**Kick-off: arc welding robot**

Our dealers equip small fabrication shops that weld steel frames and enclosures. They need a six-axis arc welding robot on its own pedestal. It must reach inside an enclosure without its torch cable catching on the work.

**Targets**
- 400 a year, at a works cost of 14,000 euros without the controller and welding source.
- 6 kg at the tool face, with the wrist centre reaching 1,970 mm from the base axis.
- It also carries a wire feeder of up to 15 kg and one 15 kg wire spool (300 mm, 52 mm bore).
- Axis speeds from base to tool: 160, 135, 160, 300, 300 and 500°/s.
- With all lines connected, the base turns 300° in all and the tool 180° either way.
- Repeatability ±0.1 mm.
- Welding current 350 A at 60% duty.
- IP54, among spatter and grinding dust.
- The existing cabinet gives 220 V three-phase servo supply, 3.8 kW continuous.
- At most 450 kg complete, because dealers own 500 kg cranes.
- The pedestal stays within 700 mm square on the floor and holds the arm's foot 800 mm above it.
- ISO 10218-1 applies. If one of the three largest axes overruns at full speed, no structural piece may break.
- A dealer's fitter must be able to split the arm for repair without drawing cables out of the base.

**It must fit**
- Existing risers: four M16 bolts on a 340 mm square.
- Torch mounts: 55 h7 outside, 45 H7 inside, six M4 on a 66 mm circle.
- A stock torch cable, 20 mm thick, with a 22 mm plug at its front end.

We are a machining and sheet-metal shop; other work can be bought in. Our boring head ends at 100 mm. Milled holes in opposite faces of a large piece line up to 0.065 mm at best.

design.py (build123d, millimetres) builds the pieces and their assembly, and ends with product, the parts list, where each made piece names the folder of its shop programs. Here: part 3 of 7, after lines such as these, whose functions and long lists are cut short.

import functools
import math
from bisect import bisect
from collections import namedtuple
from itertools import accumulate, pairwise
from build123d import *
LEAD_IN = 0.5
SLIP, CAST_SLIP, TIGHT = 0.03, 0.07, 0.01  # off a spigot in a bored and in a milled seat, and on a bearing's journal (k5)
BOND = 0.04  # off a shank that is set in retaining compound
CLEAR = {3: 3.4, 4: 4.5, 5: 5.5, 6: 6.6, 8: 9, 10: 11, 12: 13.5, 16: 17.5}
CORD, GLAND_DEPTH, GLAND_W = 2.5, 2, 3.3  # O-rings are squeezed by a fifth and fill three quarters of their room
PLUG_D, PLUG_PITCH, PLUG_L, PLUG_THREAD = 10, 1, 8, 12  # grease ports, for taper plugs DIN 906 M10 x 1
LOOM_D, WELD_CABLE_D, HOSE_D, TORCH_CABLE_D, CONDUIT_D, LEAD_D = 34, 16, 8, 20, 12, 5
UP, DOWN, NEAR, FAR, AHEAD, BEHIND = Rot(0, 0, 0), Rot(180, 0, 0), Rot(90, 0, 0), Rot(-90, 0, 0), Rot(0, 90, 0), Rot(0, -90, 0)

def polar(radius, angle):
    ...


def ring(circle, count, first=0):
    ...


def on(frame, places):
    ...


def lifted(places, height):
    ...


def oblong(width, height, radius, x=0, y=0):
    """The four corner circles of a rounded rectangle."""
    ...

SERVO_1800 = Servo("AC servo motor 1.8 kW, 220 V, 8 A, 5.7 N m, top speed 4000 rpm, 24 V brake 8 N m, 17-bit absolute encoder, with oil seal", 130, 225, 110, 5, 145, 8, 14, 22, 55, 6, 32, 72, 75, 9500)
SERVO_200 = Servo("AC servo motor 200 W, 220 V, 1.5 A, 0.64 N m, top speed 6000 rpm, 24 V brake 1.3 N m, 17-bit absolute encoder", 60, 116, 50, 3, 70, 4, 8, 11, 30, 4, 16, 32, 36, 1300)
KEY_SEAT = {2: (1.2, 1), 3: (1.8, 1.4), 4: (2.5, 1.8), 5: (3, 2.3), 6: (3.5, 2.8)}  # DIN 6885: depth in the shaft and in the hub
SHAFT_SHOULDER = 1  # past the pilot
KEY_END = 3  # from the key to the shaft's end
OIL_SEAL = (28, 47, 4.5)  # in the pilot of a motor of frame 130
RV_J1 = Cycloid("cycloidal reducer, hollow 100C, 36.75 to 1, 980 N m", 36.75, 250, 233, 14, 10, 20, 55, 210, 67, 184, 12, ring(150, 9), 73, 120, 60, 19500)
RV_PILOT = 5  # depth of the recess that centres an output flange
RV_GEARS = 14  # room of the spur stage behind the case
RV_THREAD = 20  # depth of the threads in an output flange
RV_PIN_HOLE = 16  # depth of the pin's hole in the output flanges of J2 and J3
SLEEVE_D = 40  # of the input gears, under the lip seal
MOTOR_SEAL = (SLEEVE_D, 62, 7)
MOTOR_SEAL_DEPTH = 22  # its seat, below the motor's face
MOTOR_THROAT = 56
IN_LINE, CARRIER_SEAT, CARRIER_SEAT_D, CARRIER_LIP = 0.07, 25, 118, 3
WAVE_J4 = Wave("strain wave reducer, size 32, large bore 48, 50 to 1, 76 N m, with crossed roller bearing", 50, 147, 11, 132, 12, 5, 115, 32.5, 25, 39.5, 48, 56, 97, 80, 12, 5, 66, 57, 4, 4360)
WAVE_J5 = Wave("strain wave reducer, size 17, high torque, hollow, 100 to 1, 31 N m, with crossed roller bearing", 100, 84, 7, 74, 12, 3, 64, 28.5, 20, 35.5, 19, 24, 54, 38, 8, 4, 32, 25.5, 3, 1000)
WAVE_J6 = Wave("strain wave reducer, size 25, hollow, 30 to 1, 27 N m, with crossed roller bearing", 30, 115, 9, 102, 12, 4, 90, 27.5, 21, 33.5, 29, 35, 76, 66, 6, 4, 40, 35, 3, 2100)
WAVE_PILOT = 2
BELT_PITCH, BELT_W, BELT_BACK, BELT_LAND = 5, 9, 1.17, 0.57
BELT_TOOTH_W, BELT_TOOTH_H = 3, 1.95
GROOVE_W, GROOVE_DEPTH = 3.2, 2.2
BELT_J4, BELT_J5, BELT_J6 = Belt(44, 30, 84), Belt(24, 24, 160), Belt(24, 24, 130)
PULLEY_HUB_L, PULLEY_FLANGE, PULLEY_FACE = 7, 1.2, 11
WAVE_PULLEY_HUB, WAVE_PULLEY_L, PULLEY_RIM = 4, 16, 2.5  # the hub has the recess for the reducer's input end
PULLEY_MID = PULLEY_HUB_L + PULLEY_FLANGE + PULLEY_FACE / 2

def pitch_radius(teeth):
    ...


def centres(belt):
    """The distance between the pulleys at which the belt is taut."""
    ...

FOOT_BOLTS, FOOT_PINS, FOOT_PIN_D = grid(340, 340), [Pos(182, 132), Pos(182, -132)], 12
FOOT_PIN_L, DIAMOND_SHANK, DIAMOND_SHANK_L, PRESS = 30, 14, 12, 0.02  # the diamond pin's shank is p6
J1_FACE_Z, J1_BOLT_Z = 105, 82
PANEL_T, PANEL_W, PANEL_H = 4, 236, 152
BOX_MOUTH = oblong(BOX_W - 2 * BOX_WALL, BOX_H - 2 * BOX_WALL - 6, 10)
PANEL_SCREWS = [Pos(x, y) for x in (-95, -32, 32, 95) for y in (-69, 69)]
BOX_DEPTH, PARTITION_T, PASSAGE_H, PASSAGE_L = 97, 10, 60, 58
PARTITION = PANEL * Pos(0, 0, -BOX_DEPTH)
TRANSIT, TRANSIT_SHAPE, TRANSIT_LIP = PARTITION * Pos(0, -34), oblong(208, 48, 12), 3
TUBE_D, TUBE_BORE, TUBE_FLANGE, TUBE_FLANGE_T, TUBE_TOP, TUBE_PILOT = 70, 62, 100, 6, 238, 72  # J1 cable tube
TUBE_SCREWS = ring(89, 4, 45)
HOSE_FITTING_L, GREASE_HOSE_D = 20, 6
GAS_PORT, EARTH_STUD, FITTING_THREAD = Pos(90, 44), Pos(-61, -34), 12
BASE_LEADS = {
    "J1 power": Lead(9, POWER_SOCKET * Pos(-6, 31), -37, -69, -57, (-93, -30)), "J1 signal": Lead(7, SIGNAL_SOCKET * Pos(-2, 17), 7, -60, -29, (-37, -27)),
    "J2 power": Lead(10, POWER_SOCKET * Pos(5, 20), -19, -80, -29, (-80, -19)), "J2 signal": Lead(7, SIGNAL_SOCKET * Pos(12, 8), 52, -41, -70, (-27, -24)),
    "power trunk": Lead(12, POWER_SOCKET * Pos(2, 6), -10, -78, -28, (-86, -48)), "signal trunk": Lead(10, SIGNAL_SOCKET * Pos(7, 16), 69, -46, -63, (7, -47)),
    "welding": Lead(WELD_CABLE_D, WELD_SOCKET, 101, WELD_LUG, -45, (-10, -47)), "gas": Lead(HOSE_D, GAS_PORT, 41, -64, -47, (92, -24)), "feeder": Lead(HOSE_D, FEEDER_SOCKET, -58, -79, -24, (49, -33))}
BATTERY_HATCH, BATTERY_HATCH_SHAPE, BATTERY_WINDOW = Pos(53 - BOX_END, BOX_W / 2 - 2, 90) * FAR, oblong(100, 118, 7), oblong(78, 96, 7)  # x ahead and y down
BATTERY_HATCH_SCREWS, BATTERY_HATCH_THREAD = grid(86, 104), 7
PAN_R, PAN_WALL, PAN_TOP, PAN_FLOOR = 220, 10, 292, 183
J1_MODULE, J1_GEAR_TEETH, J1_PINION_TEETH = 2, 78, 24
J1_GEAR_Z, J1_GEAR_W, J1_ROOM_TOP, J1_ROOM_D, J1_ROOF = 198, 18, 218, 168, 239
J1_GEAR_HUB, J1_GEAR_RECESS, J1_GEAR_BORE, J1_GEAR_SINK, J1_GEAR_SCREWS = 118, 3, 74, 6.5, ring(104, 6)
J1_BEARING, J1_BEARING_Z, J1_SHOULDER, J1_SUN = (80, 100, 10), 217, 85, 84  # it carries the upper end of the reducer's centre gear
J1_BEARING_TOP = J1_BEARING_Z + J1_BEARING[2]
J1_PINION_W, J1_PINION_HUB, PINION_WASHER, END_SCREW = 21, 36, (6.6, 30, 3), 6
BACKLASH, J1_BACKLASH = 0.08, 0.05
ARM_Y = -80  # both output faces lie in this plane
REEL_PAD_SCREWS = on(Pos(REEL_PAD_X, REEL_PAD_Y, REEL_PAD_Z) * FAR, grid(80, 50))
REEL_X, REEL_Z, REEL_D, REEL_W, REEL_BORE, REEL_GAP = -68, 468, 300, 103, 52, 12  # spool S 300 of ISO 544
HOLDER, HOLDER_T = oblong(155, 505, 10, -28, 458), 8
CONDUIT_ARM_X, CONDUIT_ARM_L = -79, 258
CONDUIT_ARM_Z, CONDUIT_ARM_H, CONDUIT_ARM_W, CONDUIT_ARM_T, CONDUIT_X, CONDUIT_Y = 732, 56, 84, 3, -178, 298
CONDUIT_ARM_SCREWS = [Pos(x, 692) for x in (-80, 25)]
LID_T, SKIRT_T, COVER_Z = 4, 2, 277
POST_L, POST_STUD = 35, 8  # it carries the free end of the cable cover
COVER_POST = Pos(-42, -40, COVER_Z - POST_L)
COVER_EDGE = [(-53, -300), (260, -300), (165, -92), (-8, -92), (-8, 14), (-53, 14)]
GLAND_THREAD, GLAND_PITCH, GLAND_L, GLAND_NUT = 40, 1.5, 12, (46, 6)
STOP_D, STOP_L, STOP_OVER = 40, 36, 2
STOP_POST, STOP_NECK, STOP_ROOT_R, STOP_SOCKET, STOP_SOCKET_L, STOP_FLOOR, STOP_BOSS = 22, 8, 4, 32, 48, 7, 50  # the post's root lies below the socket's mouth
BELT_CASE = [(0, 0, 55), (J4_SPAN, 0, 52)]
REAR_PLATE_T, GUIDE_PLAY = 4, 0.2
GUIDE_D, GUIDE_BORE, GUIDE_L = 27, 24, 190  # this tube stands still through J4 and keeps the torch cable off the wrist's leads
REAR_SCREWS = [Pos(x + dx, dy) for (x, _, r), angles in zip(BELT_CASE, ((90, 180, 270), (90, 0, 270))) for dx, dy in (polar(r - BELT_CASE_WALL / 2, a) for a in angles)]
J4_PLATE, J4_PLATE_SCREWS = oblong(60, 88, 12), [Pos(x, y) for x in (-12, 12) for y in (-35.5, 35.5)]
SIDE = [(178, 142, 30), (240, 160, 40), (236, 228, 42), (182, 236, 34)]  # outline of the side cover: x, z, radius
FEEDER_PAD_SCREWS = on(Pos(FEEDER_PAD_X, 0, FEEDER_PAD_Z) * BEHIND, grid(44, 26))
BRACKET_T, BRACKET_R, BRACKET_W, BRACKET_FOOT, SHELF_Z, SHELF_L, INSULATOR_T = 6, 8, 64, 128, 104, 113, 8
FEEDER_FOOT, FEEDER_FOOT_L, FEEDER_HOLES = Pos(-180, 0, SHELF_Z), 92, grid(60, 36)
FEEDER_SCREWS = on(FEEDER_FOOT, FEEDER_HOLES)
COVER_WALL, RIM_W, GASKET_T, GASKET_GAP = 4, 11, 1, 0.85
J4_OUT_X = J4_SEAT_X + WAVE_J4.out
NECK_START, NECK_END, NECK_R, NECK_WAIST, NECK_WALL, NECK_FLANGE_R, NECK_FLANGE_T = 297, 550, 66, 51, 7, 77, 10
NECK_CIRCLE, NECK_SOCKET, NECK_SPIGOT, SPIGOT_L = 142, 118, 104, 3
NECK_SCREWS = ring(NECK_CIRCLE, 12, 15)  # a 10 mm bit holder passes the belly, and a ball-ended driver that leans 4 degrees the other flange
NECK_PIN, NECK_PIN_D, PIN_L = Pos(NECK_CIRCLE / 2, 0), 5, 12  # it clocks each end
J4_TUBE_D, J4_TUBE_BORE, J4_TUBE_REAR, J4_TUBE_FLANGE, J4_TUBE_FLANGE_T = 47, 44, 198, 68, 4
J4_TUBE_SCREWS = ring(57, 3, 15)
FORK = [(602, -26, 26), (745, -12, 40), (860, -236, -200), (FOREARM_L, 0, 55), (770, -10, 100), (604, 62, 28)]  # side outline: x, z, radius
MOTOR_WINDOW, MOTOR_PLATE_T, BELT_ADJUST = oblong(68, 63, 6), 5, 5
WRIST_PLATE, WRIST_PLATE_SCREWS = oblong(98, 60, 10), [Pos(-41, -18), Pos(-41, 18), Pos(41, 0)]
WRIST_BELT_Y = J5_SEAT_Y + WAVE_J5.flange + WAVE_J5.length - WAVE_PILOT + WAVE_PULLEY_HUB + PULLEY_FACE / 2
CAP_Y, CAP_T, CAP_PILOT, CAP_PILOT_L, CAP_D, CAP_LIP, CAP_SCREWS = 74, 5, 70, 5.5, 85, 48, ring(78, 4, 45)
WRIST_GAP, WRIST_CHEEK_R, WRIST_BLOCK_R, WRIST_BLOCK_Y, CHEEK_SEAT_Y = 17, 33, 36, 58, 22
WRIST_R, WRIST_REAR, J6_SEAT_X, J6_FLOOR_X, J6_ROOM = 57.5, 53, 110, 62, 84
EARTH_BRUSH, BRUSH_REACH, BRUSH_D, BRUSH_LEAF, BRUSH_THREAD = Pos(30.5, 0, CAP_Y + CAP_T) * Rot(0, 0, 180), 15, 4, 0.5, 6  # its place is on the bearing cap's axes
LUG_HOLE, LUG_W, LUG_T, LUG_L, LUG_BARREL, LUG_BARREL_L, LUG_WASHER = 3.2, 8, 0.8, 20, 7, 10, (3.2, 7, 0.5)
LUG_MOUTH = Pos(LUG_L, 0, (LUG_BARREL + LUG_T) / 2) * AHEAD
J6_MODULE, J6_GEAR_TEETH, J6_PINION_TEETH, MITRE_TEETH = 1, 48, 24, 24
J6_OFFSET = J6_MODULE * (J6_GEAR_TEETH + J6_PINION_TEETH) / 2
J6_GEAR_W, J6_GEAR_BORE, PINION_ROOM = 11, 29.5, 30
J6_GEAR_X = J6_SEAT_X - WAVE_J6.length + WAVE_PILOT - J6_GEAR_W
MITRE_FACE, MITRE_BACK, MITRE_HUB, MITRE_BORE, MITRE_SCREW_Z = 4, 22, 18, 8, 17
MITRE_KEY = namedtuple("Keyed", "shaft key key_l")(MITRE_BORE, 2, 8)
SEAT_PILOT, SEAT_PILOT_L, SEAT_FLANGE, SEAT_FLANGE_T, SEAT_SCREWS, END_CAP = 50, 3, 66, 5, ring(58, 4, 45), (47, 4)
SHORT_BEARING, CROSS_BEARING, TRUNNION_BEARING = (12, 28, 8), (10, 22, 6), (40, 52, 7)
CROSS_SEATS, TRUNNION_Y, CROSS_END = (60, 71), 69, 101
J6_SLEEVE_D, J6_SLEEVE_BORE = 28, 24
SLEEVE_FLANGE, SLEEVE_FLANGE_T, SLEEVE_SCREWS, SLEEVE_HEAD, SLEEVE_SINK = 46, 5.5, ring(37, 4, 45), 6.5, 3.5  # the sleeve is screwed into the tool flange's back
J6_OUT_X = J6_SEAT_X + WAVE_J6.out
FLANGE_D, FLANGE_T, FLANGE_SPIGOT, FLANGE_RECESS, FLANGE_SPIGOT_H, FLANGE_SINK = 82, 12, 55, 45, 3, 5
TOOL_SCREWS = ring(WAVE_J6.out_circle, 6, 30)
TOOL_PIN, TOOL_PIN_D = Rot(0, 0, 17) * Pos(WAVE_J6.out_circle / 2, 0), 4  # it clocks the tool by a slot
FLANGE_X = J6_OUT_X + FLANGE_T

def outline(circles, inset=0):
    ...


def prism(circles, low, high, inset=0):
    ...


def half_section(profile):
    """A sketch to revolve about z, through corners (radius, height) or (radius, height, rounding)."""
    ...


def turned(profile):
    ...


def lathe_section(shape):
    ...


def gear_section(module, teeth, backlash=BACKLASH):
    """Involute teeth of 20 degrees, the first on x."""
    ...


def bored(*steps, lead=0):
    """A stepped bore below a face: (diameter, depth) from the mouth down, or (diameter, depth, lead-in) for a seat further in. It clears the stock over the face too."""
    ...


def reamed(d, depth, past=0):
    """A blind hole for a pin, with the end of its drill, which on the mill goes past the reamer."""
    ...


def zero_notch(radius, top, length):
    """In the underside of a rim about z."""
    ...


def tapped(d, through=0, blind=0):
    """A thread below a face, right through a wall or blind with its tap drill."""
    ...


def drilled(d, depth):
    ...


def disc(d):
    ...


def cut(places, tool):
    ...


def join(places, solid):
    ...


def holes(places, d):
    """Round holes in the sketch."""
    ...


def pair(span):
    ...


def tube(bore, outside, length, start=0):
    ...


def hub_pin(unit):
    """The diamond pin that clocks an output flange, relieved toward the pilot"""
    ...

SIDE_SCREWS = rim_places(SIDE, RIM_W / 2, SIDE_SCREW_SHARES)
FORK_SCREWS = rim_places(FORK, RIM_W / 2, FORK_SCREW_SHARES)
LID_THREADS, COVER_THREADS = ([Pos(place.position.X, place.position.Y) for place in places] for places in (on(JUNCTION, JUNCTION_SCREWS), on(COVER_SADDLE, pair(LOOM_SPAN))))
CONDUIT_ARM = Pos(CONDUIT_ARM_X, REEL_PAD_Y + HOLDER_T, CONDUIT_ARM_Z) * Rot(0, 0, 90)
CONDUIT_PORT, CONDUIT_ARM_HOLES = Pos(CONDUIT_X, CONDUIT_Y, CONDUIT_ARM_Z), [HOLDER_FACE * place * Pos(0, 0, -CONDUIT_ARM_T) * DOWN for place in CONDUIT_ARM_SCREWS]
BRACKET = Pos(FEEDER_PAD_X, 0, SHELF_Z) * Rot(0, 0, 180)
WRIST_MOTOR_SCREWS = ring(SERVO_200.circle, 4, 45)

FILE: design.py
def make_cover_top():
    with BuildPart() as top:
        with BuildSketch() as shape:
            Circle(PAN_R + SKIRT_T)
            Polygon(*COVER_EDGE, align=None, mode=Mode.INTERSECT)
            fillet(shape.vertices(), 1.5)
            holes(COVER_THREADS, 4)
            holes([Pos(COVER_POST.position.X, COVER_POST.position.Y)], CLEAR[5])
        extrude(amount=LID_T)
    return top.part


def make_reel_holder():
    with BuildPart() as holder:
        with BuildSketch():
            add(outline(HOLDER))
            holes([Pos(place.position.X, place.position.Z) for place in REEL_PAD_SCREWS], CLEAR[8])
            holes([Pos(REEL_X, REEL_Z)], CLEAR[12])
            holes(CONDUIT_ARM_SCREWS, 8)
        extrude(amount=HOLDER_T)
    return holder.part


def angle_section(shelf, foot, thickness, radius):
    """A shelf along x with its top on z = 0, and a foot bent down from it at x = 0."""
    return half_section([(0, 0, radius + thickness), (shelf, 0), (shelf, -thickness), (thickness, -thickness, radius), (thickness, -foot), (0, -foot)])


def make_conduit_arm():
    with BuildPart() as arm:
        extrude(angle_section(CONDUIT_ARM_W, CONDUIT_ARM_H, CONDUIT_ARM_T, CONDUIT_ARM_T), CONDUIT_ARM_L / 2, both=True)
        cut(on(CONDUIT_ARM.inverse(), CONDUIT_ARM_HOLES), drilled(CLEAR[8], CONDUIT_ARM_T))
        cut([CONDUIT_ARM.inverse() * CONDUIT_PORT], drilled(FITTING_THREAD + 0.5, CONDUIT_ARM_T))
    return arm.part


def make_feeder_bracket():
    with BuildPart() as bracket:
        extrude(angle_section(SHELF_L, BRACKET_FOOT, BRACKET_T, BRACKET_R), BRACKET_W / 2, both=True)
        cut(on(BRACKET.inverse(), lifted(FEEDER_PAD_SCREWS, BRACKET_T)), drilled(CLEAR[8], BRACKET_T))
        cut(on(BRACKET.inverse(), FEEDER_SCREWS), drilled(CLEAR[8], BRACKET_T))
    return bracket.part


def make_feeder_insulator():
    with BuildPart() as plate:
        with BuildSketch():
            RectangleRounded(FEEDER_FOOT_L, BRACKET_W, 6)
            holes(FEEDER_HOLES, CLEAR[8])
        extrude(amount=INSULATOR_T)
    return plate.part


def make_rear_plate():
    with BuildPart() as plate:
        with BuildSketch():
            add(outline(BELT_CASE))
            holes([Pos()], GUIDE_D + GUIDE_PLAY)
            holes(REAR_SCREWS, CLEAR[4])
        extrude(amount=REAR_PLATE_T)
    return plate.part


def make_cable_guide():
    with BuildPart() as guide:
        with BuildSketch():
            Circle(GUIDE_D / 2)
            holes([Pos()], GUIDE_BORE)
        extrude(amount=GUIDE_L)
    return guide.part


def gasket(circles, screws, d, mouth=None):
    with BuildPart() as seal:
        with BuildSketch():
            add(outline(circles))
            add(outline(mouth) if mouth else outline(circles, RIM_W), mode=Mode.SUBTRACT)
            holes(screws, CLEAR[d])
        extrude(amount=GASKET_T)
    return seal.part


def make_panel_gasket():
    return gasket(oblong(PANEL_W, PANEL_H, 6), PANEL_SCREWS, 5, BOX_MOUTH)


def make_hatch_gasket():
    return gasket(BATTERY_HATCH_SHAPE, BATTERY_HATCH_SCREWS, 4, BATTERY_WINDOW)


def make_rear_gasket():
    return gasket(BELT_CASE, REAR_SCREWS, 4)


def make_side_gasket():
    return gasket(SIDE, SIDE_SCREWS, 5)


def make_fork_gasket():
    return gasket(FORK, FORK_SCREWS, 4)


def motor_plate(circles, screws, d):
    """It slides in its slots to tighten the belt"""
    with BuildPart() as plate:
        with BuildSketch():
            add(outline(circles))
            holes([Pos()], SERVO_200.pilot)
            holes(WRIST_MOTOR_SCREWS, SERVO_200.screw)
            with Locations(screws):
                SlotCenterToCenter(BELT_ADJUST, CLEAR[d], mode=Mode.SUBTRACT)
        extrude(amount=MOTOR_PLATE_T)
    return plate.part


def make_j4_motor_plate():
    return motor_plate(J4_PLATE, J4_PLATE_SCREWS, 5)


def make_wrist_motor_plate():
    return motor_plate(WRIST_PLATE, WRIST_PLATE_SCREWS, 4)


# ---------------------------------------------------------------- turned pieces: steps of (diameter, to height)
Shape = namedtuple("Shape", "start outside inside edge nose", defaults=[(), LEAD_IN, None])
J1_GEAR_TOP, J6_GEAR_FRONT, PULLEY_SEAT_Y = J1_GEAR_Z + J1_GEAR_W, J6_GEAR_X + J6_GEAR_W, WRIST_BELT_Y - PULLEY_MID
MITRE_SEAT, MITRE_START = MITRE_BACK + LEAD_IN, 12  # from the apex: the step and the end of a mitre gear's shaft
PINION_END, PINION_SEAT = -SERVO_1800.shaft_l - 1, -SERVO_1800.pilot_h - SHAFT_SHOULDER
CROSS_TOP, TRUNNION_TOP = CROSS_SEATS[1] + CROSS_BEARING[2], TRUNNION_Y + TRUNNION_BEARING[2]
NECK_SPIGOT_X, SLEEVE_END = NECK_START + SPIGOT_L, FLANGE_X - 6
SPIGOT_MEAN = FLANGE_SPIGOT - 0.015  # the middle of h7

CABLE_TUBE = Shape(J1_BOLT_Z - TUBE_FLANGE_T, [(TUBE_FLANGE, J1_BOLT_Z), (TUBE_PILOT - 0.05, J1_FACE_Z - 1), (TUBE_D, TUBE_TOP)], [(TUBE_BORE, TUBE_TOP)], nose=(2, 6))
J1_GEAR = Shape(J1_GEAR_Z, [(J1_MODULE * (J1_GEAR_TEETH + 2), J1_GEAR_TOP), (J1_SHOULDER, J1_BEARING_Z), (J1_BEARING[0] + TIGHT, J1_BEARING_TOP)],
                [(J1_GEAR_HUB, J1_GEAR_Z + J1_GEAR_RECESS), (J1_GEAR_BORE, J1_BEARING_TOP)])
J1_PINION = Shape(PINION_END, [(J1_MODULE * (J1_PINION_TEETH + 2), PINION_END + J1_PINION_W), (J1_PINION_HUB, PINION_SEAT)], [(SERVO_1800.shaft, PINION_SEAT)], 0)
STOP_PIN = Shape(LEAD_IN - STOP_SOCKET_L, [(STOP_SOCKET - BOND, -STOP_NECK), (STOP_POST, STOP_L)])
SEAL_CARRIER = Shape(-PINION_SEAT + 1, [(SERVO_1800.pilot - BOND, CARRIER_SEAT), (CARRIER_SEAT_D - 2, CARRIER_SEAT + CARRIER_LIP)], [(MOTOR_SEAL[1], MOTOR_SEAL_DEPTH), (MOTOR_THROAT, CARRIER_SEAT + CARRIER_LIP)], 1)
J4_ADAPTER = Shape(J4_OUT_X - WAVE_PILOT, [(2 * NECK_FLANGE_R, NECK_START), (NECK_SOCKET - CAST_SLIP, NECK_SPIGOT_X)], [(WAVE_J4.output, J4_OUT_X), (J4_TUBE_D, NECK_SPIGOT_X)])
J4_TUBE = Shape(J4_TUBE_REAR, [(J4_TUBE_D - 0.05, NECK_SPIGOT_X), (J4_TUBE_FLANGE, NECK_SPIGOT_X + J4_TUBE_FLANGE_T)], [(J4_TUBE_BORE, NECK_SPIGOT_X + J4_TUBE_FLANGE_T)])
BEARING_SEAT = Shape(WRIST_BLOCK_Y - SEAT_PILOT_L, [(SEAT_PILOT - SLIP, WRIST_BLOCK_Y), (SEAT_FLANGE, WRIST_BLOCK_Y + SEAT_FLANGE_T), (44, TRUNNION_Y), (TRUNNION_BEARING[0] + TIGHT, CROSS_TOP)],
                     [(CROSS_BEARING[1], CROSS_SEATS[0] + CROSS_BEARING[2]), (19, CROSS_SEATS[1]), (CROSS_BEARING[1], CROSS_TOP)])
BEARING_CAP = Shape(CAP_Y - CAP_PILOT_L, [(CAP_PILOT - CAST_SLIP, CAP_Y), (CAP_D, CAP_Y + CAP_T)], [(TRUNNION_BEARING[1] - 2 * TIGHT, TRUNNION_TOP + 0.5), (CAP_LIP, CAP_Y + CAP_T)])
CROSS_SHAFT = Shape(J6_OFFSET + MITRE_START, [(MITRE_BORE - 0.02, J6_OFFSET + MITRE_SEAT), (CROSS_BEARING[0] + TIGHT, CROSS_TOP), (13, PULLEY_SEAT_Y), (SERVO_200.shaft - 0.02, CROSS_END)], (), 0.3)
PINION_SHAFT = Shape(MITRE_START, [(MITRE_BORE - 0.02, MITRE_SEAT), (SHORT_BEARING[0] + TIGHT, J6_FLOOR_X), (15, J6_GEAR_X), (J6_MODULE * (J6_PINION_TEETH + 2), J6_GEAR_FRONT)], (), 0.3)
J6_GEAR = Shape(J6_GEAR_X, [(J6_MODULE * (J6_GEAR_TEETH + 2), J6_GEAR_FRONT)], [(J6_GEAR_BORE, J6_GEAR_FRONT - WAVE_PILOT), (WAVE_J6.hub, J6_GEAR_FRONT)], 0)
J6_SLEEVE = Shape(WRIST_REAR, [(J6_SLEEVE_D, SLEEVE_END - SLEEVE_FLANGE_T), (SLEEVE_FLANGE - SLIP, SLEEVE_END)], [(J6_SLEEVE_BORE, SLEEVE_END)], nose=(1, -3))
TOOL_FLANGE = Shape(J6_OUT_X - WAVE_PILOT, [(FLANGE_D, FLANGE_X), (SPIGOT_MEAN, FLANGE_X + FLANGE_SPIGOT_H)],
                    [(WAVE_J6.output, J6_OUT_X), (SLEEVE_FLANGE, SLEEVE_END), (J6_SLEEVE_BORE, FLANGE_X), (FLANGE_RECESS, FLANGE_X + FLANGE_SPIGOT_H)])
J1_GEAR_HEAD, FLANGE_HEAD = 11, 8  # counterbores


def input_screws(unit):
    return ring(unit.in_circle, 6)


def output_screws(unit):
    return ring(unit.out_circle, unit.out_count)


def tip_radius(teeth):
    return pitch_radius(teeth) - BELT_LAND


def wave_pulley_shape(unit, belt):
    tip = 2 * tip_radius(belt.driven)
    return Shape(0, [(round(tip + 2 * PULLEY_RIM), WAVE_PULLEY_HUB), (tip, WAVE_PULLEY_L)], [(unit.hub, WAVE_PILOT), (unit.bore + (unit.bore > 30), WAVE_PULLEY_L)], 0.3)


def groove_sketch(teeth, height):
    """The grooves of an HTD 5M pulley, the first on x."""
    with BuildSketch(Plane.XY.offset(height)) as grooves:
        with PolarLocations(tip_radius(teeth) - GROOVE_DEPTH + GROOVE_W, teeth):
            SlotOverall(2 * GROOVE_W, GROOVE_W)
    return grooves.sketch


def keyway(servo, low, high):
    """DIN 6885, in a hub."""
    return Pos(0, -servo.key / 2, low) * Solid.make_box(servo.shaft / 2 + KEY_SEAT[servo.key][1], servo.key, high - low)


def key_place(servo, end, way=1):
    """The floor of the seat near a shaft's end; z points out of it."""
    return Pos(servo.shaft / 2 - KEY_SEAT[servo.key][0], 0, end + way * (KEY_END + servo.key_l / 2)) * AHEAD


def key_section(servo):
    with BuildSketch() as key:
        SlotOverall(servo.key_l, servo.key)
    return key.sketch


def mitre_key_place(apex):
    return Pos(MITRE_BORE / 2 - KEY_SEAT[MITRE_KEY.key][0], 0, apex + MITRE_SCREW_Z) * AHEAD


def make_cable_tube():
    with BuildPart() as part:
        revolve(lathe_section(CABLE_TUBE), Axis.Z)
        cut(lifted(TUBE_SCREWS, J1_BOLT_Z), drilled(CLEAR[5], TUBE_FLANGE_T))
    return part.part


def make_j1_gear():
    with BuildPart() as gear:
        revolve(lathe_section(J1_GEAR), Axis.Z)
        extrude(Pos(0, 0, J1_GEAR_Z) * gear_section(J1_MODULE, J1_GEAR_TEETH, J1_BACKLASH), J1_BEARING_TOP - J1_GEAR_Z, (0, 0, 1), mode=Mode.INTERSECT)
        cut(lifted(J1_GEAR_SCREWS, J1_GEAR_TOP), bored((J1_GEAR_HEAD, J1_GEAR_SINK), (CLEAR[6], J1_GEAR_W)))
    return gear.part


def make_j1_pinion():
    with BuildPart() as pinion:
        revolve(lathe_section(J1_PINION), Axis.Z)
        extrude(Pos(0, 0, PINION_END) * gear_section(J1_MODULE, J1_PINION_TEETH, J1_BACKLASH), PINION_SEAT - PINION_END, (0, 0, 1), mode=Mode.INTERSECT)
        add(keyway(SERVO_1800, PINION_END, PINION_SEAT), mode=Mode.SUBTRACT)
    return pinion.part


def make_stop_pin():
    with BuildPart() as pin:
        revolve(lathe_section(STOP_PIN), Axis.Z)
        fillet(pin.edges().filter_by(GeomType.CIRCLE).filter_by_position(Axis.Z, -STOP_NECK - 0.1, -STOP_NECK + 0.1).sort_by(SortBy.RADIUS)[0], STOP_ROOT_R)
    return pin.part


def make_seal_carrier():
    with BuildPart() as carrier:
        revolve(lathe_section(SEAL_CARRIER), Axis.Z)
    return carrier.part


def wave_pulley(unit, belt):
    """It is screwed to the input end of a strain wave reducer."""
    with BuildPart() as pulley:
        revolve(lathe_section(wave_pulley_shape(unit, belt)), Axis.Z)
        extrude(groove_sketch(belt.driven, WAVE_PULLEY_HUB), WAVE_PULLEY_L, (0, 0, 1), mode=Mode.SUBTRACT)
        cut(lifted(input_screws(unit), WAVE_PULLEY_L), drilled(CLEAR[unit.in_screw], WAVE_PULLEY_L))
    return pulley.part


def make_j4_pulley():
    return wave_pulley(WAVE_J4, BELT_J4)


def make_j5_pulley():
    return wave_pulley(WAVE_J5, BELT_J5)


def make_j4_adapter():
    with BuildPart() as adapter:
        revolve(lathe_section(J4_ADAPTER), Axis.Z)
        cut(lifted(output_screws(WAVE_J4), NECK_SPIGOT_X), drilled(CLEAR[WAVE_J4.out_screw], NECK_SPIGOT_X - J4_OUT_X))
        cut(lifted(NECK_SCREWS, NECK_START), tapped(5, NECK_START - J4_ADAPTER.start))
        cut(lifted(J4_TUBE_SCREWS, NECK_SPIGOT_X), tapped(4, NECK_SPIGOT_X - J4_OUT_X))
        cut(lifted([NECK_PIN], NECK_START), reamed(NECK_PIN_D, PIN_L / 2, 1))
        add(zero_notch(NECK_FLANGE_R, NECK_START, NECK_START - J4_ADAPTER.start + 1), mode=Mode.SUBTRACT)
    return adapter.part


def make_j4_tube():
    with BuildPart() as part:
        revolve(lathe_section(J4_TUBE), Axis.Z)
        cut(lifted(J4_TUBE_SCREWS, NECK_SPIGOT_X + J4_TUBE_FLANGE_T), drilled(CLEAR[4], J4_TUBE_FLANGE_T))
    return part.part


def make_bearing_seat():
    with BuildPart() as seat:
        revolve(lathe_section(BEARING_SEAT), Axis.Z)
        cut(lifted(SEAT_SCREWS, WRIST_BLOCK_Y + SEAT_FLANGE_T), drilled(CLEAR[3], SEAT_FLANGE_T))
    return seat.part


def make_bearing_cap():
    with BuildPart() as cap:
        revolve(lathe_section(BEARING_CAP), Axis.Z)
        cut(lifted(CAP_SCREWS, CAP_Y + CAP_T), drilled(CLEAR[3], CAP_T))
        cut([EARTH_BRUSH], tapped(3, blind=BRUSH_THREAD))
    return cap.part


def make_cross_shaft():
    with BuildPart() as shaft:
        revolve(lathe_section(CROSS_SHAFT), Axis.Z)
        extrude(key_place(SERVO_200, CROSS_END, -1) * key_section(SERVO_200), SERVO_200.key, (1, 0, 0), mode=Mode.SUBTRACT)
        extrude(mitre_key_place(J6_OFFSET) * key_section(MITRE_KEY), MITRE_KEY.key, (1, 0, 0), mode=Mode.SUBTRACT)
    return shaft.part


def make_pinion_shaft():
    with BuildPart() as shaft:
        revolve(lathe_section(PINION_SHAFT), Axis.Z)
        extrude(gear_section(J6_MODULE, J6_PINION_TEETH), J6_GEAR_FRONT, (0, 0, 1), mode=Mode.INTERSECT)
        extrude(mitre_key_place(0) * key_section(MITRE_KEY), MITRE_KEY.key, (1, 0, 0), mode=Mode.SUBTRACT)
    return shaft.part


def make_j6_gear():
    with BuildPart() as gear:
        revolve(lathe_section(J6_GEAR), Axis.Z)
        extrude(Pos(0, 0, J6_GEAR_X) * gear_section(J6_MODULE, J6_GEAR_TEETH), J6_GEAR_W, (0, 0, 1), mode=Mode.INTERSECT)
        cut(lifted(input_screws(WAVE_J6), J6_GEAR_FRONT), drilled(CLEAR[WAVE_J6.in_screw], J6_GEAR_W))
    return gear.part


def make_j6_sleeve():
    with BuildPart() as sleeve:
        revolve(lathe_section(J6_SLEEVE), Axis.Z)
        cut(lifted(SLEEVE_SCREWS, SLEEVE_END), tapped(3, SLEEVE_FLANGE_T))
    return sleeve.part


def make_tool_flange():
    with BuildPart() as flange:
        revolve(lathe_section(TOOL_FLANGE), Axis.Z)
        cut(lifted(output_screws(WAVE_J6), FLANGE_X), bored((FLANGE_HEAD, FLANGE_SINK), (CLEAR[WAVE_J6.out_screw], FLANGE_T)))
        cut(lifted(TOOL_SCREWS, FLANGE_X), tapped(4, FLANGE_T))
        cut(lifted(SLEEVE_SCREWS, FLANGE_X), bored((SLEEVE_HEAD, SLEEVE_SINK), (CLEAR[3], FLANGE_X - SLEEVE_END)))
        cut(lifted([TOOL_PIN], FLANGE_X), reamed(TOOL_PIN_D, PIN_L / 2, 1))
        add(zero_notch(FLANGE_D / 2, FLANGE_X, FLANGE_X - TOOL_FLANGE.start + 1), mode=Mode.SUBTRACT)
    return flange.part


# ---------------------------------------------------------------- standard parts
CAP, BUTTON, SET = "ISO4762", "ISO7380", "ISO4026"
CAP_HEADS = {3: (5.5, 2.5), 4: (7, 3), 5: (8.5, 4), 6: (10, 5), 8: (13, 6), 10: (16, 8), 12: (18, 10), 16: (24, 14)}  # head and key
FOOT_WASHER, RETAINER_WASHER, EARTH_WASHER = (17, 30, 3), (3.2, 9, 0.8), (6.4, 12, 1.6)
PANEL_WASHER, FEEDER_WASHER = (4.3, 9, 0.8), (6.4, 18, 1.6)
BUSH_COLLAR_D, BUSH_COLLAR = 22, 4  # the feeder's screws are tightened to 3 N m, which puts 13 MPa on the collar under its washer
INSULATING_BUSH = Shape(0.5 - BRACKET_T - INSULATOR_T, [(CLEAR[8] - 0.2, 0), (BUSH_COLLAR_D, BUSH_COLLAR)], [(6.2, BUSH_COLLAR)], 0.3)
SET_SCREW, SET_SCREW_L = 4, 5


def hexagon(across, low, high):
    return Solid.extrude(Face(Wire.make_polygon([(*polar(across / math.sqrt(3), 60 * k), low) for k in range(6)])), (0, 0, high - low))


@functools.cache
def make_screw(standard, d, length):
    (head, key), end = CAP_HEADS[d], min(0.12 * d, 0.6)
    top = {CAP: d, BUTTON: 0.55 * d, SET: 0}[standard]
    crown = {CAP: [(head / 2, 0), (head / 2, 0.9 * d), (head / 2 - 0.1 * d, d)], BUTTON: [(0.95 * d, 0), (0.95 * d, 0.25 * d, 0.15 * d), (0.4 * d, top)], SET: []}[standard]
    with BuildPart() as screw:
        revolve(half_section([(0, -length), (d / 2 - end, -length), (d / 2, end - length), (d / 2, 0), *crown, (0, top)]), Axis.Z)
        add(hexagon({CAP: key, BUTTON: 0.6 * d, SET: d / 2}[standard], top - (0.35 if standard == BUTTON else 0.55) * d, top), mode=Mode.SUBTRACT)
    return screw.part


@functools.cache
def make_ring(bore, outside, length):
    """A washer, a spacer or a standoff."""
    with BuildPart() as part:
        add(tube(bore, outside, length))
    return part.part


@functools.cache
def make_dowel_pin(d, length):
    with BuildPart() as pin:
        revolve(lathe_section(Shape(0, [(d, length)], (), d / 10)), Axis.Z)
    return pin.part


def make_diamond_pin():
    """Its head is relieved toward the round pin or the pilot, so that it only clocks what it holds."""
    with BuildPart() as pin:
        shoulder = FOOT_PIN_L / 2
        revolve(lathe_section(Shape(shoulder - DIAMOND_SHANK_L, [(DIAMOND_SHANK + PRESS, shoulder), (FOOT_PIN_D, FOOT_PIN_L)], (), 0.3)), Axis.Z)
        with BuildSketch(Plane.XY.offset(FOOT_PIN_L / 2)):
            Circle(FOOT_PIN_D)
            Polygon((9, 0), (0, 4.8), (-9, 0), (0, -4.8), align=None, mode=Mode.SUBTRACT)
        extrude(amount=FOOT_PIN_L, mode=Mode.SUBTRACT)
    return pin.part


@functools.cache
def make_key(servo):
    with BuildPart() as key:
        extrude(key_section(servo), servo.key)
    return key.part


def make_inner_ring(bore, outside, width):
    return make_ring(bore, bore + 0.32 * (outside - bore), width)


def make_outer_ring(bore, outside, width):
    """With the balls and the seals."""
    with BuildPart() as part:
        revolve(lathe_section(Shape(0, [(outside, width)], (), 0.3)), Axis.Z)
        Hole((bore + 0.32 * (outside - bore)) / 2 + 0.3)
    return part.part


def ball_track(bore, outside, width, play=0):
    """The room that a bearing's balls run through."""
    return Pos(0, 0, width / 2) * Solid.make_torus((bore + outside) / 4, (outside - bore) / 8 + play)


def make_grooved_inner_ring(*size):
    with BuildPart() as part:
        add(make_inner_ring(*size))
        add(ball_track(*size, 0.1), mode=Mode.SUBTRACT)
    return part.part


def make_floating_outer_ring(bore, outside, width):
    """It is free in its seat, and its balls hold it on the inner ring."""
    with BuildPart() as part:
        revolve(lathe_section(Shape(0, [(outside, width)], [(outside - 0.32 * (outside - bore), width)], 0.3)), Axis.Z)
        add(ball_track(bore, outside, width))
    return part.part


@functools.cache
def make_lip_seal(shaft, outside, width):
    """DIN 3760 A; the grease is on the side of plus z."""
    r, h = shaft / 2, (outside - shaft) / 2
    case = [(0.93, 0), (1, 0.1), (1, 0.9), (0.93, 1), (0.76, 1), (0.72, 0.28)]
    lip = [(0.3, 0.28), (0.36, 0.88), (0.23, 0.95), (0, 0.72), (0.2, 0.28), (0.22, 0)]
    with BuildPart() as seal:
        revolve(half_section([(r + a * h, b * width) for a, b in case] + [(r + a * width, b * width) for a, b in lip]), Axis.Z)
    return seal.part


def make_end_cap():
    r, width = END_CAP[0] / 2, END_CAP[1]
    with BuildPart() as cap:
        revolve(half_section([(0, 0), (r - 0.4, 0), (r, 0.4), (r, width), (r - 1.5, width), (r - 1.5, 1.5), (0, 1.5)]), Axis.Z)
    return cap.part


def make_grommet(hole, sheet, cables):
    """The sheet lies below z = 0. cables: x, y and diameter of its holes."""
    r, lip, barb = hole / 2, hole / 2 + 3, hole / 2 + 0.8
    with BuildPart() as grommet:
        revolve(half_section([(0, -sheet - 2), (r - 1, -sheet - 2), (barb, -sheet), (r, -sheet), (r, 0), (lip, 0), (lip, 2, 1), (0, 2)]), Axis.Z)
        for x, y, d in cables:
            cut([Pos(x, y, 2)], drilled(d, sheet + 4))
    return grommet.part


def make_buffer():
    """It is stretched over the stop pin."""
    with BuildPart() as buffer:
        revolve(lathe_section(Shape(0, [(STOP_D, STOP_L)], [(STOP_POST - 0.5, STOP_L)], 1)), Axis.Z)
    return buffer.part


def make_cable_transit():
    """Its ribs are squeezed in the window, and it grips each cable."""
    with BuildPart() as transit:
        add(prism(TRANSIT_SHAPE, -PARTITION_T, 0))
        add(prism(TRANSIT_SHAPE, 0, TRANSIT_LIP, -TRANSIT_LIP))
        join([Pos(0, 0, -share * PARTITION_T) for share in (0.3, 0.7)], prism(TRANSIT_SHAPE, -0.5, 0.5, -0.5))
        for lead in BASE_LEADS.values():
            cut([TRANSIT.inverse() * PARTITION * Pos(*lead.transit, TRANSIT_LIP)], drilled(lead.d, TRANSIT_LIP + PARTITION_T))
    return transit.part


def make_hose_fitting():
    with BuildPart() as fitting:
        revolve(lathe_section(Shape(-PLUG_L, [(PLUG_D, HOSE_FITTING_L)], [(4, HOSE_FITTING_L)])), Axis.Z)
        add(hexagon(12, 1, HOSE_FITTING_L - 2) - prism(disc(4), 0, HOSE_FITTING_L))
    return fitting.part


def make_earth_brush():
    """A leaf spring presses it on the bearing seat's end."""
    with BuildPart() as brush:
        with BuildSketch():
            add(outline([(0, 0, 4), (BRUSH_REACH, 0, 3)]))
            holes([Pos()], CLEAR[3])
        extrude(amount=BRUSH_LEAF)
        add(Pos(BRUSH_REACH, 0) * prism(disc(BRUSH_D), CROSS_TOP - CAP_Y - CAP_T, 0))
    return brush.part

def make_earth_lug():
    """Its barrel lies along x, and grips the lead's sheath too."""
    with BuildPart() as lug:
        with BuildSketch():
            add(outline([(0, 0, LUG_W / 2), (LUG_L - LUG_BARREL_L, 0, LUG_BARREL / 2)]))
            holes([Pos()], LUG_HOLE)
        extrude(amount=LUG_T)
        add(LUG_MOUTH * prism(disc(LUG_BARREL), -LUG_BARREL_L, 0))
    return lug.part


def make_grease_plug():
    with BuildPart() as plug:
        revolve(lathe_section(Shape(-PLUG_L, [(PLUG_D, 0)])), Axis.Z)
        add(hexagon(5, -4, 0), mode=Mode.SUBTRACT)
    return plug.part


@functools.cache
def make_o_ring(bore):
    with BuildPart() as seal:
        Torus((bore + CORD) / 2, CORD / 2)
    return seal.part


def make_bung(hole, length, cables=(), lip=0):
    """It goes into a hole below z = 0, and its ribs are squeezed there. cables: x, y and diameter of its holes."""
    r, ribs = hole / 2, [-length * share for share in (0.8, 0.5, 0.2)]
    head = [(r + lip, 0), (r + lip, lip, lip / 3), (0, lip)] if lip else [(0, 0)]
    with BuildPart() as bung:
        revolve(half_section([(0, -length), (r - 0.4, -length), *(corner for z in ribs for corner in ((r, z - 0.6), (r + 0.3, z), (r, z + 0.3))), (r, 0), *head]), Axis.Z)
        for x, y, d in cables:
            cut([Pos(x, y, lip)], drilled(d, length + lip))
    return bung.part


def make_edge_bush(hole, bore, length):
    """It keeps cables off the end of a tube."""
    r = hole / 2
    with BuildPart() as bush:
        add(make_bung(hole, length, lip=2))
        add(turned([(0, 3), (r + 0.5, 3), (r + 0.5, 2), (bore / 2, 2, 1.5), (bore / 2, -length), (0, -length)]), mode=Mode.SUBTRACT)
    return bush.part


def make_insulating_bush():
    with BuildPart() as bush:
        revolve(lathe_section(INSULATING_BUSH), Axis.Z)
    return bush.part


def make_cover_post():
    with BuildPart() as post:
        add(hexagon(8, 0, POST_L))
        add(prism(disc(5), -POST_STUD, 0))
        cut([Pos(0, 0, POST_L)], drilled(5, POST_STUD + 2))
    return post.part


SADDLE_T, SADDLE_W = 1.5, 14
COUPLING_L, COUPLING_FLOOR = 30, 8


def make_saddle(span, width, height, radius):
    arch = oblong(width, 2 * height, radius)
    with BuildPart() as saddle:
        add(NEAR * prism(arch, -SADDLE_W / 2, SADDLE_W / 2, -SADDLE_T))
        with BuildSketch():
            SlotCenterToCenter(span, SADDLE_W)
            holes(pair(span), CLEAR[5])
        extrude(amount=SADDLE_T)
        add(NEAR * prism(arch, -SADDLE_W, SADDLE_W), mode=Mode.SUBTRACT)
        split(bisect_by=Plane.XY)
    return saddle.part


def make_conduit_coupling(thread, bore):
    """For corrugated conduit NW 29, whose ribs its claws grip."""
    r, socket = LOOM_D / 2 + 5, LOOM_D / 2 + 0.5
    with BuildPart() as coupling:
        revolve(half_section([(bore / 2, -GLAND_L), (thread / 2 - 0.5, -GLAND_L), (thread / 2, 1 - GLAND_L), (thread / 2, 0), (thread / 2 + 6, 0), (r + 4, 8, 1), (r + 1, 9), (r, COUPLING_L, 2),
                              (socket, COUPLING_L), (socket, COUPLING_FLOOR), (bore / 2, COUPLING_FLOOR)]), Axis.Z)
    return coupling.part


def make_thin_nut(thread, across, height):
    with BuildPart() as nut:
        add(hexagon(across, 0, height))
        Hole(thread / 2)
    return nut.part


def make_bulkhead_fitting():
    r = FITTING_THREAD / 2
    with BuildPart() as fitting:
        revolve(half_section([(0, -22), (4, -22), (4, -13), (r, -12), (r, 0), (7.5, 0), (7.5, 24, 1), (0, 24)]), Axis.Z)
        add(hexagon(17, 0, 7))
        Hole(2.5)
    return fitting.part


# ---------------------------------------------------------------- servo motors (z from the mounting face to the rear)
OIL_SEAL_SEAT = Pos(0, 0, OIL_SEAL[2] - SERVO_1800.pilot_h) * DOWN


def servo_parts(servo):
    """Where the windings, the brake and the encoder's cap begin, the diameter of the rooms, and the journal and width of the bearings."""
    cap = servo.length - round(servo.frame / 3)
    return round(servo.frame / 6), cap - round(servo.frame / 3), cap, round(0.86 * servo.frame), servo.shaft + servo.key, round(servo.frame / 9)


def servo_leads(servo):
    """The mouths of the power and the encoder socket."""
    _, brake, cap, *_ = servo_parts(servo)
    if servo.frame > 100:
        return [Pos(0, -servo.frame / 2 - 30, brake - 24) * NEAR, Pos(0, -servo.frame / 2 - 16, cap + 22) * NEAR]
    return [Pos(x, -servo.frame / 2, cap + 10) * NEAR for x in (-7, 7)]


def servo_bearings(servo):
    _, brake, _, _, _, width = servo_parts(servo)
    return [Pos(0, 0, 1), Pos(0, 0, brake - width - 1)]


@functools.cache
def make_servo_housing(servo):
    coils, brake, cap, room, journal, width = servo_parts(servo)
    frame, corners = servo.frame, ring(servo.circle, 4, 45)
    with BuildPart() as housing:
        with BuildSketch():
            RectangleRounded(frame, frame, frame / 20)
            holes(corners, CLEAR[servo.screw])
        extrude(amount=cap)
        cut([Rot(0, 0, 45 + 90 * k) * Pos(servo.circle / 2, 0) for k in range(4)], prism([(0, 0, 1.15 * servo.screw), (frame / 4, 0, frame / 4)], servo.flange, cap))
        add(turned([(0, -servo.pilot_h), (servo.pilot / 2 - LEAD_IN, -servo.pilot_h), (servo.pilot / 2 - SLIP / 2, LEAD_IN - servo.pilot_h), (servo.pilot / 2 - SLIP / 2, 0), (0, 0)]))
        add(turned([(0, cap), (0.44 * frame, cap), (0.42 * frame, servo.length, frame / 15), (0, servo.length)]))
        cut([Pos(0, 0, z) for z in (coils + 1, brake)], prism(oblong(frame + 2, frame + 2, 1), 0, 0.6) - prism(oblong(frame - 1.2, frame - 1.2, 1), 0, 0.6))
        for lead, d, length in zip(servo_leads(servo), *(((30, 20), (32, 28)) if frame > 100 else ((10, 10), (7, 7)))):
            add(lead * turned([(0, -length), (d / 2, -length), (d / 2, 0, 1), (0, 0)]))
        r, rear = journal / 2 + 0.3, brake - width - 1
        add(turned([(0, -10), (r, -10), (r, 1), (journal, 1), (journal, width + 1), (room / 2, width + 1), (room / 2, rear), (journal, rear), (journal, brake - 1), (r, brake - 1), (r, brake + 2),
                    (room / 2, brake + 2), (room / 2, cap - 3), (r, cap - 3), (r, cap), (0.36 * frame, cap), (0.36 * frame, servo.length - 3), (0, servo.length - 3)]), mode=Mode.SUBTRACT)
        if servo.frame > 100:
            cut([OIL_SEAL_SEAT], prism(disc(OIL_SEAL[1]), 0, OIL_SEAL[2]))
    return housing.part


@functools.cache
def make_servo_stator(servo):
    coils, _, _, room, _, _ = servo_parts(servo)
    r, head, end = servo.rotor_d / 2 + 0.5, servo.frame / 30, coils + servo.frame / 30 + servo.rotor_l
    with BuildPart() as stator:
        revolve(half_section([(r, coils + head), (r + 2, coils + head), (r + 2, coils), (room / 2 - 3, coils), (room / 2 - 3, coils + head), (room / 2, coils + head),
                              (room / 2, end), (room / 2 - 3, end), (room / 2 - 3, end + head), (r + 2, end + head), (r + 2, end), (r, end)]), Axis.Z)
    return stator.part


@functools.cache
def make_servo_rotor(servo):
    coils, brake, cap, _, journal, _ = servo_parts(servo)
    start = coils + servo.frame / 30
    steps = [(servo.shaft - 0.01, -servo.pilot_h - SHAFT_SHOULDER), (journal - 0.04, start), (servo.rotor_d, start + servo.rotor_l), (journal - 0.04, brake), (servo.shaft, cap + servo.frame / 10)]
    with BuildPart() as rotor:
        revolve(lathe_section(Shape(-servo.shaft_l, steps)), Axis.Z)
        extrude(key_place(servo, -servo.shaft_l) * key_section(servo), servo.key, (1, 0, 0), mode=Mode.SUBTRACT)
        if servo.frame > 100:
            cut([Pos(0, 0, -servo.shaft_l) * DOWN], drilled(END_SCREW, 3 * END_SCREW))
    return rotor.part


def make_servo_bearing(servo):
    *_, journal, width = servo_parts(servo)
    return make_ring(journal, 2 * journal, width)


@functools.cache
def make_servo_brake(servo):
    _, brake, cap, room, _, _ = servo_parts(servo)
    with BuildPart() as part:
        revolve(lathe_section(Shape(brake + 2, [(room - 2, brake + servo.frame / 6), (0.7 * room, cap - servo.frame / 8), (room - 2, cap - 5)], [(servo.shaft + 0.6, cap - 5)], 0)), Axis.Z)
    return part.part


@functools.cache
def make_servo_encoder(servo):
    cap = servo_parts(servo)[2]
    with BuildPart() as encoder:
        revolve(lathe_section(Shape(cap, [(0.6 * servo.frame, cap + servo.frame / 5)])), Axis.Z)
        add(prism(disc(servo.shaft + 0.6), cap, cap + servo.frame / 10 + 1), mode=Mode.SUBTRACT)
    return encoder.part


# ---------------------------------------------------------------- cycloidal reducers (z from the output face to the motor)
RV_BEARING_W, RV_DISC_GAP, RV_CRANK_D, RV_ECCENTRIC, RV_SUN_D, RV_GROOVE = 11, 0.5, 14, 1.2, 18, 6


def rv_parts(unit):
    """The faces of the carrier's two flanges, the case's bore, the bearings' seat and the places of the posts and the cranks."""
    posts = ring((unit.output - 14 + max(unit.bore, unit.output / 2.4)) / 2, 3, unit.crank_turn - 60)
    return RV_THREAD + 2, unit.back - RV_BEARING_W - 1, unit.body - 16, unit.output - 12, posts, ring(unit.cranks, 3, unit.crank_turn)


def rv_sun(unit):
    return J1_SUN if unit is RV_J1 else RV_SUN_D


def centre_bearing(room=0):
    """The journal and collar by which the hollow input runs in the carrier."""
    r, back = RV_J1.bore / 2, RV_J1.back
    return turned([(r, back - 10 - room), (r + 3 + room, back - 10 - room), (r + 3 + room, back - 8 - room), (r + 7 + room, back - 8 - room), (r + 7 + room, back - 3 + room), (r + 3 + room, back - 3 + room), (r + 3 + room, back + 1), (r, back + 1)])


def make_rv_case(unit):
    front, rear, bore, *_ = rv_parts(unit)
    start, flange = RV_PILOT + 2, unit.seat - unit.flange
    with BuildPart() as case:
        revolve(lathe_section(Shape(start, [(unit.body, flange), (unit.od, unit.seat), (unit.body - SLIP, unit.back)],
                                    [(unit.output + 0.6, front - RV_BEARING_W - 1), (bore, front), (bore - 8, rear), (bore, unit.back)])), Axis.Z)
        cut(lifted(ring(unit.circle, unit.count), unit.seat), drilled(CLEAR[unit.screw], unit.flange))
        add(tube(unit.body - 2 * GLAND_DEPTH, unit.body, GLAND_W, unit.seat + RV_GROOVE - GLAND_W / 2), mode=Mode.SUBTRACT)
    return case.part


def make_case_ring(unit):
    """The O-ring that comes in the groove of a case's spigot."""
    with BuildPart() as seal:
        add(Pos(0, 0, unit.seat + RV_GROOVE) * make_o_ring(unit.body - 2 * GLAND_DEPTH))
    return seal.part


def make_rv_carrier(unit):
    front, rear, _, seat, posts, cranks = rv_parts(unit)
    with BuildPart() as carrier:
        revolve(lathe_section(Shape(0, [(unit.output - SLIP, front - RV_BEARING_W - 1.5), (seat - 0.04, front)], [(unit.bore, front)])), Axis.Z)
        add(tube(unit.bore, seat - 0.04, unit.back - rear, rear))
        join(posts, prism(disc(unit.output / 6), front, rear))
        if unit is RV_J1:
            add(centre_bearing(0.1), mode=Mode.SUBTRACT)
        else:
            cut([hub_pin(unit) * DOWN], drilled(FOOT_PIN_D, RV_PIN_HOLE))
        cut(cranks, prism(disc(RV_CRANK_D), front - 8, unit.back))
        cut([bolt * DOWN for bolt in unit.bolts], drilled(unit.bolt, RV_THREAD))
    return carrier.part


def make_rv_bearing(unit):
    _, _, bore, seat, _, _ = rv_parts(unit)
    return make_ring(seat, bore, RV_BEARING_W)


def rv_bearings(unit):
    front, rear, *_ = rv_parts(unit)
    return [Pos(0, 0, front - RV_BEARING_W), Pos(0, 0, rear)]


def make_rv_disc(unit):
    front, rear, bore, _, posts, cranks = rv_parts(unit)
    with BuildPart() as part:
        with BuildSketch(Plane.XY.offset(RV_DISC_GAP / 2)):
            with Locations(polar(RV_ECCENTRIC, unit.crank_turn + 90)):
                Circle(bore / 2 - 4.3 - RV_ECCENTRIC)
            holes([Pos()], unit.bore + 2)
            holes(posts, unit.output / 6 + 3)
            holes(cranks, RV_CRANK_D)
        extrude(amount=(rear - front - 3 * RV_DISC_GAP) / 2)
    return part.part


def rv_discs(unit):
    """The two discs run on eccentrics half a turn apart."""
    middle = Pos(0, 0, sum(rv_parts(unit)[:2]) / 2)
    return [middle, middle * Rot(0, 0, unit.crank_turn) * DOWN * Rot(0, 0, -unit.crank_turn)]


def make_rv_crank(unit):
    """A crankshaft with its spur gear."""
    with BuildPart() as crank:
        revolve(lathe_section(Shape(rv_parts(unit)[0] - 8, [(RV_CRANK_D, unit.back + 1), (unit.cranks - rv_sun(unit) - 0.6, unit.back + RV_GEARS - 1)])), Axis.Z)
    return crank.part


def make_centre_gear():
    """The hollow input of the J1 reducer."""
    top = J1_GEAR_Z + J1_GEAR_RECESS - J1_FACE_Z
    with BuildPart() as gear:
        revolve(lathe_section(Shape(RV_J1.back + 0.3, [(rv_sun(RV_J1), RV_J1.back + RV_GEARS + 0.5), (J1_GEAR_HUB - SLIP, top)], [(RV_J1.bore, top)])), Axis.Z)
        add(centre_bearing())
        cut(lifted(J1_GEAR_SCREWS, top), drilled(6, 13))
    return gear.part


def input_gear_end(unit, motor_y):
    """From the motor's face, like the rotor."""
    return unit.back + 1 + ARM_Y - motor_y


def make_input_gear(unit, motor_y):
    """It is keyed to the motor's shaft and drawn on by an end screw."""
    floor = -SERVO_1800.shaft_l - 1
    with BuildPart() as gear:
        revolve(lathe_section(Shape(input_gear_end(unit, motor_y), [(RV_SUN_D, floor - 5), (SLEEVE_D, PINION_SEAT)], [(CLEAR[END_SCREW], floor), (SERVO_1800.shaft, PINION_SEAT)], 1, (1.6, 5))), Axis.Z)
        add(keyway(SERVO_1800, floor + 1, PINION_SEAT), mode=Mode.SUBTRACT)
    return gear.part


# ---------------------------------------------------------------- strain wave reducers
WAVE_ROLLER, WAVE_GAP, WAVE_THREAD = 2.5, 0.3, 10


def make_wave_rollers(unit, room=0):
    r, z, size = unit.output / 2 + WAVE_GAP / 2, unit.out / 2 - 1, WAVE_ROLLER + room
    with BuildPart() as rollers:
        revolve(half_section([(r - size, z), (r, z - size), (r + size, z), (r, z + size)]), Axis.Z)
    return rollers.part


def make_circular_spline(unit):
    top, spline = unit.out - 4, round(0.8 * unit.body)
    with BuildPart() as case:
        revolve(lathe_section(Shape(-unit.depth, [(unit.body - SLIP, 0), (unit.od, unit.flange), (unit.body - SLIP, top)],
                                    [(unit.shaft + 2 * WAVE_GAP, 4 - unit.depth), (spline, 2), (unit.output + 2 * WAVE_GAP, top)])), Axis.Z)
        add(make_wave_rollers(unit), mode=Mode.SUBTRACT)
        cut(lifted(ring(unit.circle, unit.count), unit.flange), drilled(CLEAR[unit.screw], unit.flange))
    return case.part


def make_flexspline(unit):
    """With the output flange."""
    cup, start = round(0.8 * unit.body) - 2 * WAVE_GAP, 2 + WAVE_GAP
    with BuildPart() as output:
        revolve(lathe_section(Shape(start, [(unit.output - SLIP, unit.out)], [(unit.shaft + 2 * WAVE_GAP, unit.out)])), Axis.Z)
        add(tube(cup - 2, cup, start + unit.depth - 5, 5 - unit.depth))
        add(make_wave_rollers(unit, 0.03), mode=Mode.SUBTRACT)
        cut(lifted(output_screws(unit), unit.out), drilled(unit.out_screw, WAVE_THREAD))
    return output.part


def make_wave_generator(unit):
    """With the hollow input shaft."""
    cam = round(0.8 * unit.body) - 2 - 4 * WAVE_GAP
    steps = [(unit.hub - SLIP, -unit.depth - WAVE_GAP), (unit.shaft, 6 - unit.depth), (cam, 14 - unit.depth), (unit.shaft, unit.out - 1)]
    with BuildPart() as shaft:
        revolve(lathe_section(Shape(-unit.length, steps, [(unit.bore, unit.out - 1)], 0.3)), Axis.Z)
        cut(on(Pos(0, 0, -unit.length) * DOWN, input_screws(unit)), drilled(unit.in_screw, unit.length - unit.depth - WAVE_GAP))
    return shaft.part


# ---------------------------------------------------------------- belts, pulleys and mitre gears


def belt_point(belt, along, out):
    """Along the pitch line from the far side of the driven pulley, and out from it."""
    big, small, span, length = pitch_radius(belt.driven), pitch_radius(belt.driver), centres(belt), belt.teeth * BELT_PITCH
    lean, side, s = math.asin((big - small) / span), 1 if along % length < length / 2 else -1, min(along % length, -along % length)
    wrap, run = big * (math.pi / 2 + lean), span * math.cos(lean)
    angle = math.pi - min(s, wrap) / big - max(0, s - wrap - run) / small
    share = min(max(s - wrap, 0) / run, 1)
    radius = big + (small - big) * share + out
    return Vector(span * share + radius * math.cos(angle), side * radius * math.sin(angle))


def make_belt(belt):
    teeth = [[belt_point(belt, k * BELT_PITCH + u * BELT_TOOTH_W / 2, -BELT_LAND - BELT_TOOTH_H * (not u)) for u in (-1, 0, 1)] for k in range(belt.teeth)]
    inside = Wire([edge for a, b in pairwise([*teeth, teeth[0]]) for edge in (Edge.make_three_point_arc(*a), Edge.make_line(a[2], b[0]))])
    back = outline([(0, 0, pitch_radius(belt.driven)), (centres(belt), 0, pitch_radius(belt.driver))], -BELT_BACK)
    with BuildPart() as part:
        extrude(Face(back.outer_wire(), [inside]), BELT_W / 2, both=True)
    return part.part


def pulley_screw(servo):
    """The top of the set screw that bears on the key."""
    return Pos(servo.shaft / 2 + servo.key - KEY_SEAT[servo.key][0] + SET_SCREW_L, 0, PULLEY_HUB_L / 2) * AHEAD
